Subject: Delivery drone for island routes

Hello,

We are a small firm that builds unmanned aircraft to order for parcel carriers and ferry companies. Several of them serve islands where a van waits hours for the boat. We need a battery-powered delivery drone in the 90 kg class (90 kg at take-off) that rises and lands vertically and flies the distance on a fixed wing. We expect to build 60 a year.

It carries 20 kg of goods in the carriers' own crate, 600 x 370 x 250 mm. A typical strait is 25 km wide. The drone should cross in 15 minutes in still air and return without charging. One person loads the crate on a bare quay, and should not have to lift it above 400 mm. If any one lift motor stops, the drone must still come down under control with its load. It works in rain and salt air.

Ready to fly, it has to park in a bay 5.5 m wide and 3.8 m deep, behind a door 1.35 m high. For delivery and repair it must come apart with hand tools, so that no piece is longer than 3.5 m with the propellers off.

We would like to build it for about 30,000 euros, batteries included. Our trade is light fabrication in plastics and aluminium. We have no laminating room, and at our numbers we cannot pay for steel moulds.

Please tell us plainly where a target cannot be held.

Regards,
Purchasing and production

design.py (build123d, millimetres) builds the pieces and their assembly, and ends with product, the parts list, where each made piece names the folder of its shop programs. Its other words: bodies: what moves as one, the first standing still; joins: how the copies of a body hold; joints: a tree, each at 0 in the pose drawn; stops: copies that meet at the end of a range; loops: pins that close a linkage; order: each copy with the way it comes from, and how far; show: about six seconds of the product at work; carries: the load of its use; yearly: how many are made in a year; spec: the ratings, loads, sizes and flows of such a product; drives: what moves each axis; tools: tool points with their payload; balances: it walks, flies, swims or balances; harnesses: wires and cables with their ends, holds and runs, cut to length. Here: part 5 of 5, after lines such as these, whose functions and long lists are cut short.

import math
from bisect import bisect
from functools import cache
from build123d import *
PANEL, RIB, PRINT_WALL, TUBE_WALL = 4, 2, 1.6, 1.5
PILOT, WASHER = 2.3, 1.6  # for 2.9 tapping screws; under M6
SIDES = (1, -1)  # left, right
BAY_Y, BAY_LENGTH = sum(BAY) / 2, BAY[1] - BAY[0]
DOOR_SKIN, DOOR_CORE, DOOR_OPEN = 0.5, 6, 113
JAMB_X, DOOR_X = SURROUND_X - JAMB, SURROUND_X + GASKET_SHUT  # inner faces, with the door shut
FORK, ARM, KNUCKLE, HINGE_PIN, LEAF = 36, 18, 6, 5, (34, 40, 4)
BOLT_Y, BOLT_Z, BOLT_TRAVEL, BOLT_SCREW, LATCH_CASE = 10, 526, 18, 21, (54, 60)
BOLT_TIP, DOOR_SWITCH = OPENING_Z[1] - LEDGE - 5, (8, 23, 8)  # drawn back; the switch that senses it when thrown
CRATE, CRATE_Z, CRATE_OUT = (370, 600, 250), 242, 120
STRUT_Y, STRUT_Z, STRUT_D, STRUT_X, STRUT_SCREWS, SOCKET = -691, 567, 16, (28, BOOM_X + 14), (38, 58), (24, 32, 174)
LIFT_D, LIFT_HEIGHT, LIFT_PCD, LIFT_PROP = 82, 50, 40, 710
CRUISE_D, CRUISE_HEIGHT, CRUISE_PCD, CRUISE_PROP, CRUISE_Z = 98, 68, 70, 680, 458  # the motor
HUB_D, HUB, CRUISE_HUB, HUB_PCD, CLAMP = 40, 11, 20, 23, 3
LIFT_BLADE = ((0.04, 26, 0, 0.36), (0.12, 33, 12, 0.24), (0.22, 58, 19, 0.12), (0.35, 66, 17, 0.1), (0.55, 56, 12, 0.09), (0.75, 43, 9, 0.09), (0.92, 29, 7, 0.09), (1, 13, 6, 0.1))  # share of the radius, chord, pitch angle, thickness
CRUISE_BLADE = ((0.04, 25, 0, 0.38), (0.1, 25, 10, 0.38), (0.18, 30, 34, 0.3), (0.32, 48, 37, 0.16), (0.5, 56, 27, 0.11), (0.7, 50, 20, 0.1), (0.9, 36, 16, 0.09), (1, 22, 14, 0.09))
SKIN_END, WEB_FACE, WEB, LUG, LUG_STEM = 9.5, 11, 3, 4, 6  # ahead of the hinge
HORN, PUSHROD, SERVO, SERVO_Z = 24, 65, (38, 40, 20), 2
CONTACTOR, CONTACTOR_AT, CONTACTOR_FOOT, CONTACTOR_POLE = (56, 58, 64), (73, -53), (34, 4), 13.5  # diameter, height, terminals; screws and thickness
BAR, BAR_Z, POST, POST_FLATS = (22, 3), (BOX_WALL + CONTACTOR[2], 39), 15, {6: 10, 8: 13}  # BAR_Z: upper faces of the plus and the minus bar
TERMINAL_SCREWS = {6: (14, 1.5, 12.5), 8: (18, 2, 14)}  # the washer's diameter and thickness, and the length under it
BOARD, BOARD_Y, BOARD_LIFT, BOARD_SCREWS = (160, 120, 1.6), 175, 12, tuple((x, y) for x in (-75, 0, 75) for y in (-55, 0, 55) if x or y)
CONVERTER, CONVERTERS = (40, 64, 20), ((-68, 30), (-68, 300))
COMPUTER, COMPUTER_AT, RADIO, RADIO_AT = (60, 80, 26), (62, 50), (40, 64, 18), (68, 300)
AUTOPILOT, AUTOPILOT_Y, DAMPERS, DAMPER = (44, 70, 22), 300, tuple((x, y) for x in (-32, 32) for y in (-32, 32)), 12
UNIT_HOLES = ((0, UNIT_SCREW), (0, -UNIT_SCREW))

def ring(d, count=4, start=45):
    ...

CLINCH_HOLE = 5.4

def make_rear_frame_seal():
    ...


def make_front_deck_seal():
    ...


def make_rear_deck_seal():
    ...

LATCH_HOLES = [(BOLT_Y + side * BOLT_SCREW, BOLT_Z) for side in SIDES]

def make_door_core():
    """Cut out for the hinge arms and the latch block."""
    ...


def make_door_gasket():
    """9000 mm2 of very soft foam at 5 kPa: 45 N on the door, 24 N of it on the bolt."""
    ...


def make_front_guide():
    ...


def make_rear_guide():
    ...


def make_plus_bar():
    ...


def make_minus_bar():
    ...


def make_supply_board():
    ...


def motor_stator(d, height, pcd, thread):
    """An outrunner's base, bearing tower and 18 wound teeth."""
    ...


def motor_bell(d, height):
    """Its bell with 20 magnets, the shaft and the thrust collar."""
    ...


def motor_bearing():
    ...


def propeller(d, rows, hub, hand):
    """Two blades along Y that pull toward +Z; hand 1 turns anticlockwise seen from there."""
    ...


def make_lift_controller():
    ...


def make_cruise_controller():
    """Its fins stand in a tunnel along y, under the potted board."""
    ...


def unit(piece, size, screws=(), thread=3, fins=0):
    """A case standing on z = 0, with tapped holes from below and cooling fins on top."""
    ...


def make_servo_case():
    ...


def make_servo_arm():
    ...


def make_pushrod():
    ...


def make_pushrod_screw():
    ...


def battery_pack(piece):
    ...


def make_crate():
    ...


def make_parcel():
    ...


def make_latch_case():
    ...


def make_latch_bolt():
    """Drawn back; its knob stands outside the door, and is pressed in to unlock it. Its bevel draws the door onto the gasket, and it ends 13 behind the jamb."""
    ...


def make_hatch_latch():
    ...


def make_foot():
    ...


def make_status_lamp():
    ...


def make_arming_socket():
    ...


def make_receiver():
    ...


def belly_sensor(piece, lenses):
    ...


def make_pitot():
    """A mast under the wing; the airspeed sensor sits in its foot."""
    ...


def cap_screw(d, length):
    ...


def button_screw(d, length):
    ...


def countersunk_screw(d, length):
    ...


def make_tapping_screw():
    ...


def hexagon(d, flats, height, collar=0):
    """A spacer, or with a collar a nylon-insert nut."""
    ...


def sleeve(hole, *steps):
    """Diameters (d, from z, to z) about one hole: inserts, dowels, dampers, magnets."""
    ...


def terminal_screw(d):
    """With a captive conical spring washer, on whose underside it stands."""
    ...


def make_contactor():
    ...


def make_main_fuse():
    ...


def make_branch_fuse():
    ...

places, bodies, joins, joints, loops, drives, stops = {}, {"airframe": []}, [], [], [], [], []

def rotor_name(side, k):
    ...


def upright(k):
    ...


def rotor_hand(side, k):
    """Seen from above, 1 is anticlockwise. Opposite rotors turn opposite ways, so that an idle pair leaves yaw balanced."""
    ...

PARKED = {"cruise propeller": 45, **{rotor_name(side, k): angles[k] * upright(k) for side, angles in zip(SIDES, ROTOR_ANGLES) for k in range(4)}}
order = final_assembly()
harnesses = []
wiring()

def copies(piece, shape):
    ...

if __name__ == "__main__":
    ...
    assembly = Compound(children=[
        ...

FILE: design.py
        *copies("Rear frame seal", make_rear_frame_seal()),  # Rear frame seal
        *copies("Front deck seal", make_front_deck_seal()),  # Front deck seal
        *copies("Rear deck seal", make_rear_deck_seal()),  # Rear deck seal
        *copies("Plus bar", make_plus_bar()),  # Plus bar
        *copies("Minus bar", make_minus_bar()),  # Minus bar
        *copies("Front guide", make_front_guide()),  # Front guide
        *copies("Rear guide", make_rear_guide()),  # Rear guide
        *copies("Door gasket", make_door_gasket()),  # Door gasket
        *copies("Door core", make_door_core()),  # Door core
        *copies("Supply board", make_supply_board()),  # Supply board
        *copies("Lift stator", motor_stator(LIFT_D, LIFT_HEIGHT, LIFT_PCD, 4)),  # Lift stator
        *copies("Lift bell", motor_bell(LIFT_D, LIFT_HEIGHT)),  # Lift bell
        *copies("Lift bearing", motor_bearing()),  # Lift bearing
        *copies("Cruise stator", motor_stator(CRUISE_D, CRUISE_HEIGHT, CRUISE_PCD, 6)),  # Cruise stator
        *copies("Cruise bell", motor_bell(CRUISE_D, CRUISE_HEIGHT)),  # Cruise bell
        *copies("Cruise bearing", motor_bearing()),  # Cruise bearing
        *copies("Lift propeller CCW", propeller(LIFT_PROP, LIFT_BLADE, HUB, 1)),  # Lift propeller CCW
        *copies("Lift propeller CW", propeller(LIFT_PROP, LIFT_BLADE, HUB, -1)),  # Lift propeller CW
        *copies("Cruise propeller", propeller(CRUISE_PROP, CRUISE_BLADE, CRUISE_HUB, 1)),  # Cruise propeller
        *copies("Cruise controller", make_cruise_controller()),  # Cruise controller
        *copies("Converter", unit("Converter", CONVERTER, UNIT_HOLES, fins=5)),  # Converter
        *copies("Vision computer", unit("Vision computer", COMPUTER, UNIT_HOLES, fins=8)),  # Vision computer
        *copies("Radio", unit("Radio", RADIO, UNIT_HOLES)),  # Radio
        *copies("Flight controller", unit("Flight controller", AUTOPILOT, UNIT_HOLES)),  # Flight controller
        *copies("Door switch", unit("Door switch", DOOR_SWITCH)),  # Door switch
        *copies("Landing camera", belly_sensor("Landing camera", [(0, 14)])),  # Landing camera
        *copies("Rangefinder", belly_sensor("Rangefinder", [(-4, 7), (4, 7)])),  # Rangefinder
        *copies("Satellite receiver", make_receiver()),  # Satellite receiver
        *copies("Front battery pack", battery_pack("Front battery pack")),  # Front battery pack
        *copies("Rear battery pack", battery_pack("Rear battery pack")),  # Rear battery pack
        *copies("Lift controller", make_lift_controller()),  # Lift controller
        *copies("Servo case", make_servo_case()),  # Servo case
        *copies("Servo arm", make_servo_arm()),  # Servo arm
        *copies("Pushrod", make_pushrod()),  # Pushrod
        *copies("Pushrod screw", make_pushrod_screw()),  # Pushrod screw
        *copies("Contactor", make_contactor()),  # Contactor
        *copies("Main fuse", make_main_fuse()),  # Main fuse
        *copies("Rear pack fuse", make_main_fuse()),  # Rear pack fuse
        *copies("Lift fuse", make_branch_fuse()),  # Lift fuse
        *copies("Cruise fuse", make_branch_fuse()),  # Cruise fuse
        *copies("Status lamp", make_status_lamp()),  # Status lamp
        *copies("Arming socket", make_arming_socket()),  # Arming socket
        *copies("Pitot", make_pitot()),  # Pitot
        *copies("Crate", make_crate()),  # Crate
        *copies("Parcel", make_parcel()),  # Parcel
        *copies("Latch case", make_latch_case()),  # Latch case
        *copies("Latch bolt", make_latch_bolt()),  # Latch bolt
        *copies("Hatch latch", make_hatch_latch()),  # Hatch latch
        *copies("Foot", make_foot()),  # Foot
        *copies("Tapping screw", make_tapping_screw()),  # Tapping screw
        *copies("Board spacer", hexagon(3, 5.5, BOARD_LIFT)),  # Board spacer
        *copies("Damper", sleeve(3, (10, 0, DAMPER))),  # Damper
        *copies("M4 nut", hexagon(4, 7, 3.2, 1.8)),  # M4 nut
        *copies("Panel nut", hexagon(12, 14, 2.5)),  # Panel nut
        *copies("M6 washer", sleeve(6.4, (12, 0, WASHER))),  # M6 washer
        *copies("Strut plug", sleeve(0, (STRUT_D, 0, 2), (STRUT_D - 2 * TUBE_WALL + 0.6, -9, 0))),  # Strut plug
        *copies("M4 insert", sleeve(4, (5, -8, 0))),  # M4 insert
        *copies("M6 terminal post", hexagon(6, POST_FLATS[6], POST)),  # M6 terminal post
        *copies("M8 terminal post", hexagon(8, POST_FLATS[8], POST)),  # M8 terminal post
        *copies("M6 terminal screw", terminal_screw(6)),  # M6 terminal screw
        *copies("M8 terminal screw", terminal_screw(8)),  # M8 terminal screw
        *copies("Clinch nut", sleeve(4, (7.9, 0, 2), (CLINCH_HOLE, -0.9, 0))),  # Clinch nut
        *copies("Hinge pin", sleeve(0, (HINGE_PIN, 0, FORK - 1))),  # Hinge pin
        *copies("Hatch pin", sleeve(0, (6, 0, 12))),  # Hatch pin
        *copies("Rear wing pin", sleeve(0, (10, 0, 50))),  # Rear wing pin
        *copies("M3x6 screw", button_screw(3, 6)),  # M3x6 screw
        *copies("M3x8 screw", button_screw(3, 8)),  # M3x8 screw
        *copies("M3x20 screw", cap_screw(3, 20)),  # M3x20 screw
        *copies("M3x25 screw", cap_screw(3, 25)),  # M3x25 screw
        *copies("M4x10 screw", button_screw(4, 10)),  # M4x10 screw
        *copies("M4x10 countersunk screw", countersunk_screw(4, 10)),  # M4x10 countersunk screw
        *copies("M4x12 screw", button_screw(4, 12)),  # M4x12 screw
        *copies("M4x20 screw", cap_screw(4, 20)),  # M4x20 screw
        *copies("M4x25 countersunk screw", countersunk_screw(4, 25)),  # M4x25 countersunk screw
        *copies("M4x35 screw", cap_screw(4, 35)),  # M4x35 screw
        *copies("M5x16 screw", button_screw(5, 16)),  # M5x16 screw
        *copies("M5x35 screw", cap_screw(5, 35)),  # M5x35 screw
        *copies("M6x12 screw", button_screw(6, 12)),  # M6x12 screw
        *copies("M6x16 screw", button_screw(6, 16)),  # M6x16 screw
        *copies("M6x35 screw", cap_screw(6, 35)),  # M6x35 screw
        *copies("M8x25 screw", cap_screw(8, 25)),  # M8x25 screw
        *copies("M8x50 screw", cap_screw(8, 50)),  # M8x50 screw
    ])

WHITE, CARBON, BLACK = "#f1f2f2 paint", "#2b2d30 plastic", "black paint"
LIFT_MOTOR = "outrunner motor 82 x 50, 24S 4.5 kW peak, with a shaft magnet and two sealed 6900 bearings"
CRUISE_MOTOR = "outrunner motor 98 x 68, 24S 7 kW peak, sensorless, with two sealed 6900 bearings"
SERVO_UNIT = "brushless CAN servo 40 x 20 x 38, 24 V 5 Nm, steel gears 300:1, sealed"
DOOR_LATCH = "stainless slide bolt latch with a sprung push-button lock at both ends"


def made(material, finish, *names):
    return {name: {"folder": name.lower().replace(" ", "_"), "material": material, "finish": finish} for name in names}


def bought(name, grams, finish, threads=(), **more):
    return {"bought": name, "grams": grams, "finish": finish, "threads": list(threads), **more}


def fastener(name):
    return {"bought": name, "finish": "stainless steel"}  # machine screws carry a nylon locking patch


def thread(d, start, end, male=False):
    return {"male": male, "d": d, "pitch": {3: 0.5, 4: 0.7, 5: 0.8, 6: 1, 8: 1.25, 12: 1}[d], "from": list(start), "to": list(end)}


def tapped(d, points, z, depth):
    return [thread(d, (x, y, z), (x, y, z + depth)) for x, y in points]


def spin(turns):
    return {rotor_name(side, k): 360 * turns * rotor_hand(side, k) * upright(k) - PARKED[rotor_name(side, k)] for side in SIDES for k in range(4)}


def steer(way):
    return {"left aileron": 20 * way, "right aileron": -20 * way, "elevator": 22 * way, "left rudder": 22 * way, "right rudder": -22 * way}


product = {
    "name": "VTOL fixed-wing delivery drone",
    "yearly": 60,
    "pieces": {
        **made("PC", WHITE, "Left shell", "Right shell", "Front hatch", "Rear hatch", "Top deck", "Upper centre skin", "Lower centre skin", "Left upper skin", "Left lower skin",
               "Right upper skin", "Right lower skin", "Outer fin skin", "Inner fin skin", "Upper stabilizer skin", "Lower stabilizer skin", "Left aileron", "Right aileron", "Elevator",
               "Rudder"),
        **made("PC", "clear", "Camera window", "Power box lid"),
        **made("PC", "#b4b7ba plastic", "Servo cover"),
        **made("PA12", WHITE, "Cowl", "Spinner", "Tail cone", "Left winglet", "Right winglet", "End pod a", "End pod b", "Inner pod", "Pylon", "Strut socket", "Fin foot",
               "Left stabilizer tip", "Right stabilizer tip", "Left wing fairing", "Right wing fairing"),
        **made("PA12", "#9a9c9c paint", "Sensor pod", "Left latch plate", "Right latch plate", "Servo frame"),
        **made("PA12", CARBON, "Crate stop", "Strut foot", "Power box", "Cooling duct", "Plug holder"),
        **made("phenolic laminate", CARBON, "Front frame", "Rear frame", "Front former", "Rear former", "Strut former", "Front hatch rim", "Rear hatch rim", "Front hatch bow",
               "Rear hatch bow", "Cargo floor", "Equipment shelf", "Pack tray", "Avionics tray", "Door jamb", "Latch block", "Centre rib", "Nose rib", "Root rib", "Wing rib a", "Wing rib b",
               "Wing rib c", "Wing rib d", "Wing rib e", "Wing rib f", "Wing rear web", "Tail rib", "Fin web", "Stabilizer web", "Hinge lug", "Deck sill"),
        **made("phenolic laminate", "#d9cfa6 plastic", "Door surround"),
        **made("aluminium 6061-T6", "#55585b paint", "Door panel"),
        **made("aluminium 6061-T6", "aluminium", "Firewall", "Front sill", "Rear sill", "Front deck bow", "Rear deck bow", "Pack rail", "Leg beam", "Hinge fork", "Hinge leaf", "Wing bush",
               "Post nut", "End mount", "Inner mount", "Saddle nut", "Strut nut", "Strut plate", "Clamp plate", "Spinner backplate", "Horn"),
        **made("aluminium 6061-T6", BLACK, "Left wing beam", "Right wing beam", "Strut"),
        **made("aluminium 6061-T6", WHITE, "Door skin", "Front boom tube", "Centre boom tube", "Rear boom tube"),
        **made("aluminium 7075-T6", "#b9bb9a paint", "Centre spar", "Centre rear spar", "Front wing lug", "Rear wing lug", "Left spar", "Right spar", "Wing joiner", "Boom saddle", "Fin post",
               "Stabilizer spar", "Hinge arm", "Spar nut"),  # anodized, then primed
        **made("aluminium 7075-T6", WHITE, "Boom rib"),
        **made("aluminium 7075-T6", BLACK, "Leg", "Longeron"),
        **made("stainless steel 316", "stainless steel", "Aileron rod", "Elevator rod", "Rudder rod"),
        **made("copper", "copper", "Plus bar", "Minus bar"),
        **made("HDPE", "black plastic", "Front guide", "Rear guide"),
        **made("foam", "#e8e9e6 foam", "Door gasket"),  # this and the seals: very soft semi-closed-cell EPDM
        **made("foam", "#8d9092 foam", "Front sill seal", "Rear sill seal", "Front frame seal", "Rear frame seal", "Front deck seal", "Rear deck seal"),
        **made("foam", "#7d6f66 foam", "Door core", "Centre skin core", "Left skin core", "Right skin core"),  # rigid PET core foam
        **made("FR4", "green plastic", "Supply board"),
        **made("aluminium 6061-T6", "aluminium", "Spar front web"),
        "Lift stator": bought(LIFT_MOTOR, 460, "aluminium", tapped(4, ring(LIFT_PCD), 0, 8)),
        "Lift bell": bought(LIFT_MOTOR, 290, "#e2e4e5 paint", tapped(4, ring(HUB_PCD), LIFT_HEIGHT, -9)),
        "Lift bearing": bought(LIFT_MOTOR, 9, "steel"),
        "Cruise stator": bought(CRUISE_MOTOR, 900, "copper", tapped(6, ring(CRUISE_PCD), 0, 8)),
        "Cruise bell": bought(CRUISE_MOTOR, 480, BLACK, tapped(4, ring(HUB_PCD), CRUISE_HEIGHT, -9)),
        "Cruise bearing": bought(CRUISE_MOTOR, 9, "steel"),
        "Lift propeller CCW": bought("carbon propeller 28 x 9.2 CCW", 115, "#4a4f54 plastic"),
        "Lift propeller CW": bought("carbon propeller 28 x 9.2 CW", 115, "#4a4f54 plastic"),
        "Cruise propeller": bought("carbon propeller 27 x 20", 190, CARBON),
        "Lift controller": bought("motor controller 24S 60 A, CAN with a PWM input as stand-by, potted, with an angle sensor for parking", 110, "dark grey paint"),
        "Cruise controller": bought("motor controller 24S 120 A, CAN, potted, on a tunnel heat sink", 420, "dark grey paint"),
        "Servo case": bought(SERVO_UNIT, 76, "#8a1f28 paint"),
        "Servo arm": bought(SERVO_UNIT, 5, BLACK, [thread(3, (LUG / 2, 0, HORN), (-LUG / 2, 0, HORN))]),
        "Pushrod": bought("M3 pushrod with two ball ends, 65 between centres", 8, BLACK),
        "Pushrod screw": bought("shoulder screw 4 x 5, M3", 1, "stainless steel", [thread(3, (0, 0, -5.2), (0, 0, -9), True)]),
        "Front battery pack": bought("lithium battery pack 24S10P 89 V 42 Ah with protection board, thermistor, wake input and fused outputs", 18500, "#31465e plastic"),
        "Rear battery pack": bought("lithium battery pack 24S4P 89 V 17 Ah with protection board, thermistor, wake input and fused outputs", 7500, "#31465e plastic"),
        "Contactor": bought("sealed DC contactor 120 V 400 A with precharge circuit, coil 24 V 6 W", 430, "black plastic", tapped(8, [(0, end * CONTACTOR_POLE) for end in SIDES], CONTACTOR[2], -17)),
        "Main fuse": bought("time-lag bolt-down fuse 125 V 300 A", 25, "#b98a4a plastic"),
        "Rear pack fuse": bought("time-lag bolt-down fuse 125 V 150 A", 25, "#b98a4a plastic"),
        "Lift fuse": bought("time-lag bolt-down fuse 125 V 50 A", 6, "#b8342c plastic"),
        "Cruise fuse": bought("time-lag bolt-down fuse 125 V 80 A", 6, "#e4e4e0 plastic"),
        **{f"M{d} terminal post": bought(f"tinned brass hexagon spacer M{d} x {POST}", grams, "brass", tapped(d, [(0, 0)], 0, POST), material="brass") for d, grams in ((6, 8), (8, 13))},
        **{f"M{d} terminal screw": bought(f"socket screw M{d} x {length + washer:g} with a captive DIN 6796 spring washer", grams, "zinc steel", [thread(d, (0, 0, 0), (0, 0, -length), True)])
           for (d, (_, washer, length)), grams in zip(TERMINAL_SCREWS.items(), (7, 15))},
        "Converter": bought("DC-DC converter 60-110 V to 24 V 240 W", 130, "dark grey paint", tapped(3, UNIT_HOLES, 0, 8)),
        "Flight controller": bought("flight controller with three inertial units, barometer, three CAN ports, eight PWM outputs and two 5 V inputs", 90, "#d8742a paint", tapped(3, UNIT_HOLES, 0, 8)),
        "Vision computer": bought("vision computer 24 V 10 W", 160, "dark grey paint", tapped(3, UNIT_HOLES, 0, 8)),
        "Radio": bought("cellular and 900 MHz data link 24 V 5 W with built-in aerials", 70, "dark grey paint", tapped(3, UNIT_HOLES, 0, 8)),
        "Satellite receiver": bought("satellite receiver with compass, CAN", 35, "black plastic"),
        "Landing camera": bought("USB landing camera module 5 V", 18, "black plastic"),
        "Rangefinder": bought("laser rangefinder, CAN", 18, "black plastic"),
        "Pitot": bought("pitot mast with airspeed sensor, CAN", 35, "aluminium"),
        "Status lamp": bought("status light with three LEDs and a push button, CAN", 12, "grey plastic"),
        "Arming socket": bought("sealed two-pole arming socket with its shorting plug", 10, "dark grey plastic", [thread(12, (0, 0, -1), (0, 0, -14), True)]),
        "Panel nut": bought("panel nut M12 x 1", 1.2, "brass", tapped(12, [(0, 0)], 0, 2.5)),
        "Door switch": bought("inductive proximity switch 24 V, NPN, range 2.5 mm", 6, "black plastic"),
        "Latch case": bought(DOOR_LATCH, 70, "stainless steel", [thread(4, (DOOR_X, y, z), (DOOR_X - 6, y, z)) for y, z in LATCH_HOLES]),
        "Latch bolt": bought(DOOR_LATCH, 60, "stainless steel"),
        "Hatch latch": bought("star knob screw M4 with a 28 mm collar", 14, "black plastic", [thread(4, (0, 0, 0), (0, 0, -9), True)]),
        "Foot": bought("rubber ferrule for 18 mm tube", 8, "black rubber", material="rubber"),
        "Strut plug": bought("rubber plug for 16 x 1.5 tube", 2, "black rubber", material="rubber"),
        "Damper": bought("vibration mount 10 x 12, M3 female at both ends", 3, "black plastic", tapped(3, [(0, 0)], 0, DAMPER)),
        "Board spacer": bought("hexagon spacer M3 x 12", 2, "brass", tapped(3, [(0, 0)], 0, BOARD_LIFT)),
        "Crate": bought("polypropylene lattice crate 600 x 370 x 250", 1600, "#e4e7ee plastic", prop=True),
        "Parcel": bought("carton", 700, "#a9866b card", prop=True),
        "M3x6 screw": fastener("ISO7380 M3x6"),
        "M3x8 screw": fastener("ISO7380 M3x8"),
        "M3x20 screw": fastener("ISO4762 M3x20"),
        "M3x25 screw": fastener("ISO4762 M3x25"),
        "M4x10 screw": fastener("ISO7380 M4x10"),
        "M4x10 countersunk screw": fastener("ISO10642 M4x10"),
        "M4x12 screw": fastener("ISO7380 M4x12"),
        "M4x20 screw": fastener("ISO4762 M4x20"),
        "M4x25 countersunk screw": fastener("ISO10642 M4x25"),
        "M4x35 screw": fastener("ISO4762 M4x35"),
        "M5x16 screw": fastener("ISO7380 M5x16"),
        "M5x35 screw": fastener("ISO4762 M5x35"),
        "M6x12 screw": fastener("ISO7380 M6x12"),
        "M6x16 screw": fastener("ISO7380 M6x16"),
        "M6x35 screw": fastener("ISO4762 M6x35"),
        "M8x25 screw": fastener("ISO4762 M8x25"),
        "M8x50 screw": fastener("ISO4762 M8x50"),
        "Tapping screw": fastener("TAPPING 2.9x9.5"),
        "M4 nut": fastener("ISO10511 M4"),
        "M6 washer": fastener("ISO7089 M6"),
        "Clinch nut": fastener("CLINCH M4"),
        "M4 insert": {"bought": "INSERT M4x8"},
        "Hinge pin": fastener(f"ISO2338 {HINGE_PIN}x{FORK - 1}"),
        "Hatch pin": fastener("ISO2338 6x12"),
        "Rear wing pin": fastener("ISO2338 10x50"),
    },
    "bodies": bodies,
    "joins": joins,
    "joints": joints,
    "loops": loops,
    "stops": stops,
    "drives": drives,
    "tools": [{"on": "Cargo floor-1", "at": [0, BAY_Y, CRATE_Z], "payload_kg": 20}],
    "balances": True,  # it flies; on the ground it stands on its four legs
    "harnesses": harnesses,
    "order": order,
    "carries": [{"on": ["Front guide-1", "Rear guide-1"], "newtons": 200}],
    "show": [
        {"move": {"crate": -CRATE_OUT}, "seconds": 0.7},
        {"move": {"door": -DOOR_OPEN}, "seconds": 0.9},
        {"move": {"door bolt": BOLT_TRAVEL}, "seconds": 0.3},
        {"move": spin(3), "seconds": 1.5, "steady": True},
        {"move": {**spin(5), "cruise propeller": 720}, "seconds": 1, "steady": True},
        {"move": {**steer(1), "cruise propeller": 1260}, "seconds": 0.7, "steady": True},
        {"move": {**steer(-1), "cruise propeller": 1980}, "seconds": 1, "steady": True},
        {"move": {**steer(0), "cruise propeller": 2520}, "seconds": 0.7, "steady": True},
    ],
    "spec": {"grams": 73300, "size": [5000, None, 1190], "volts": 89},
}
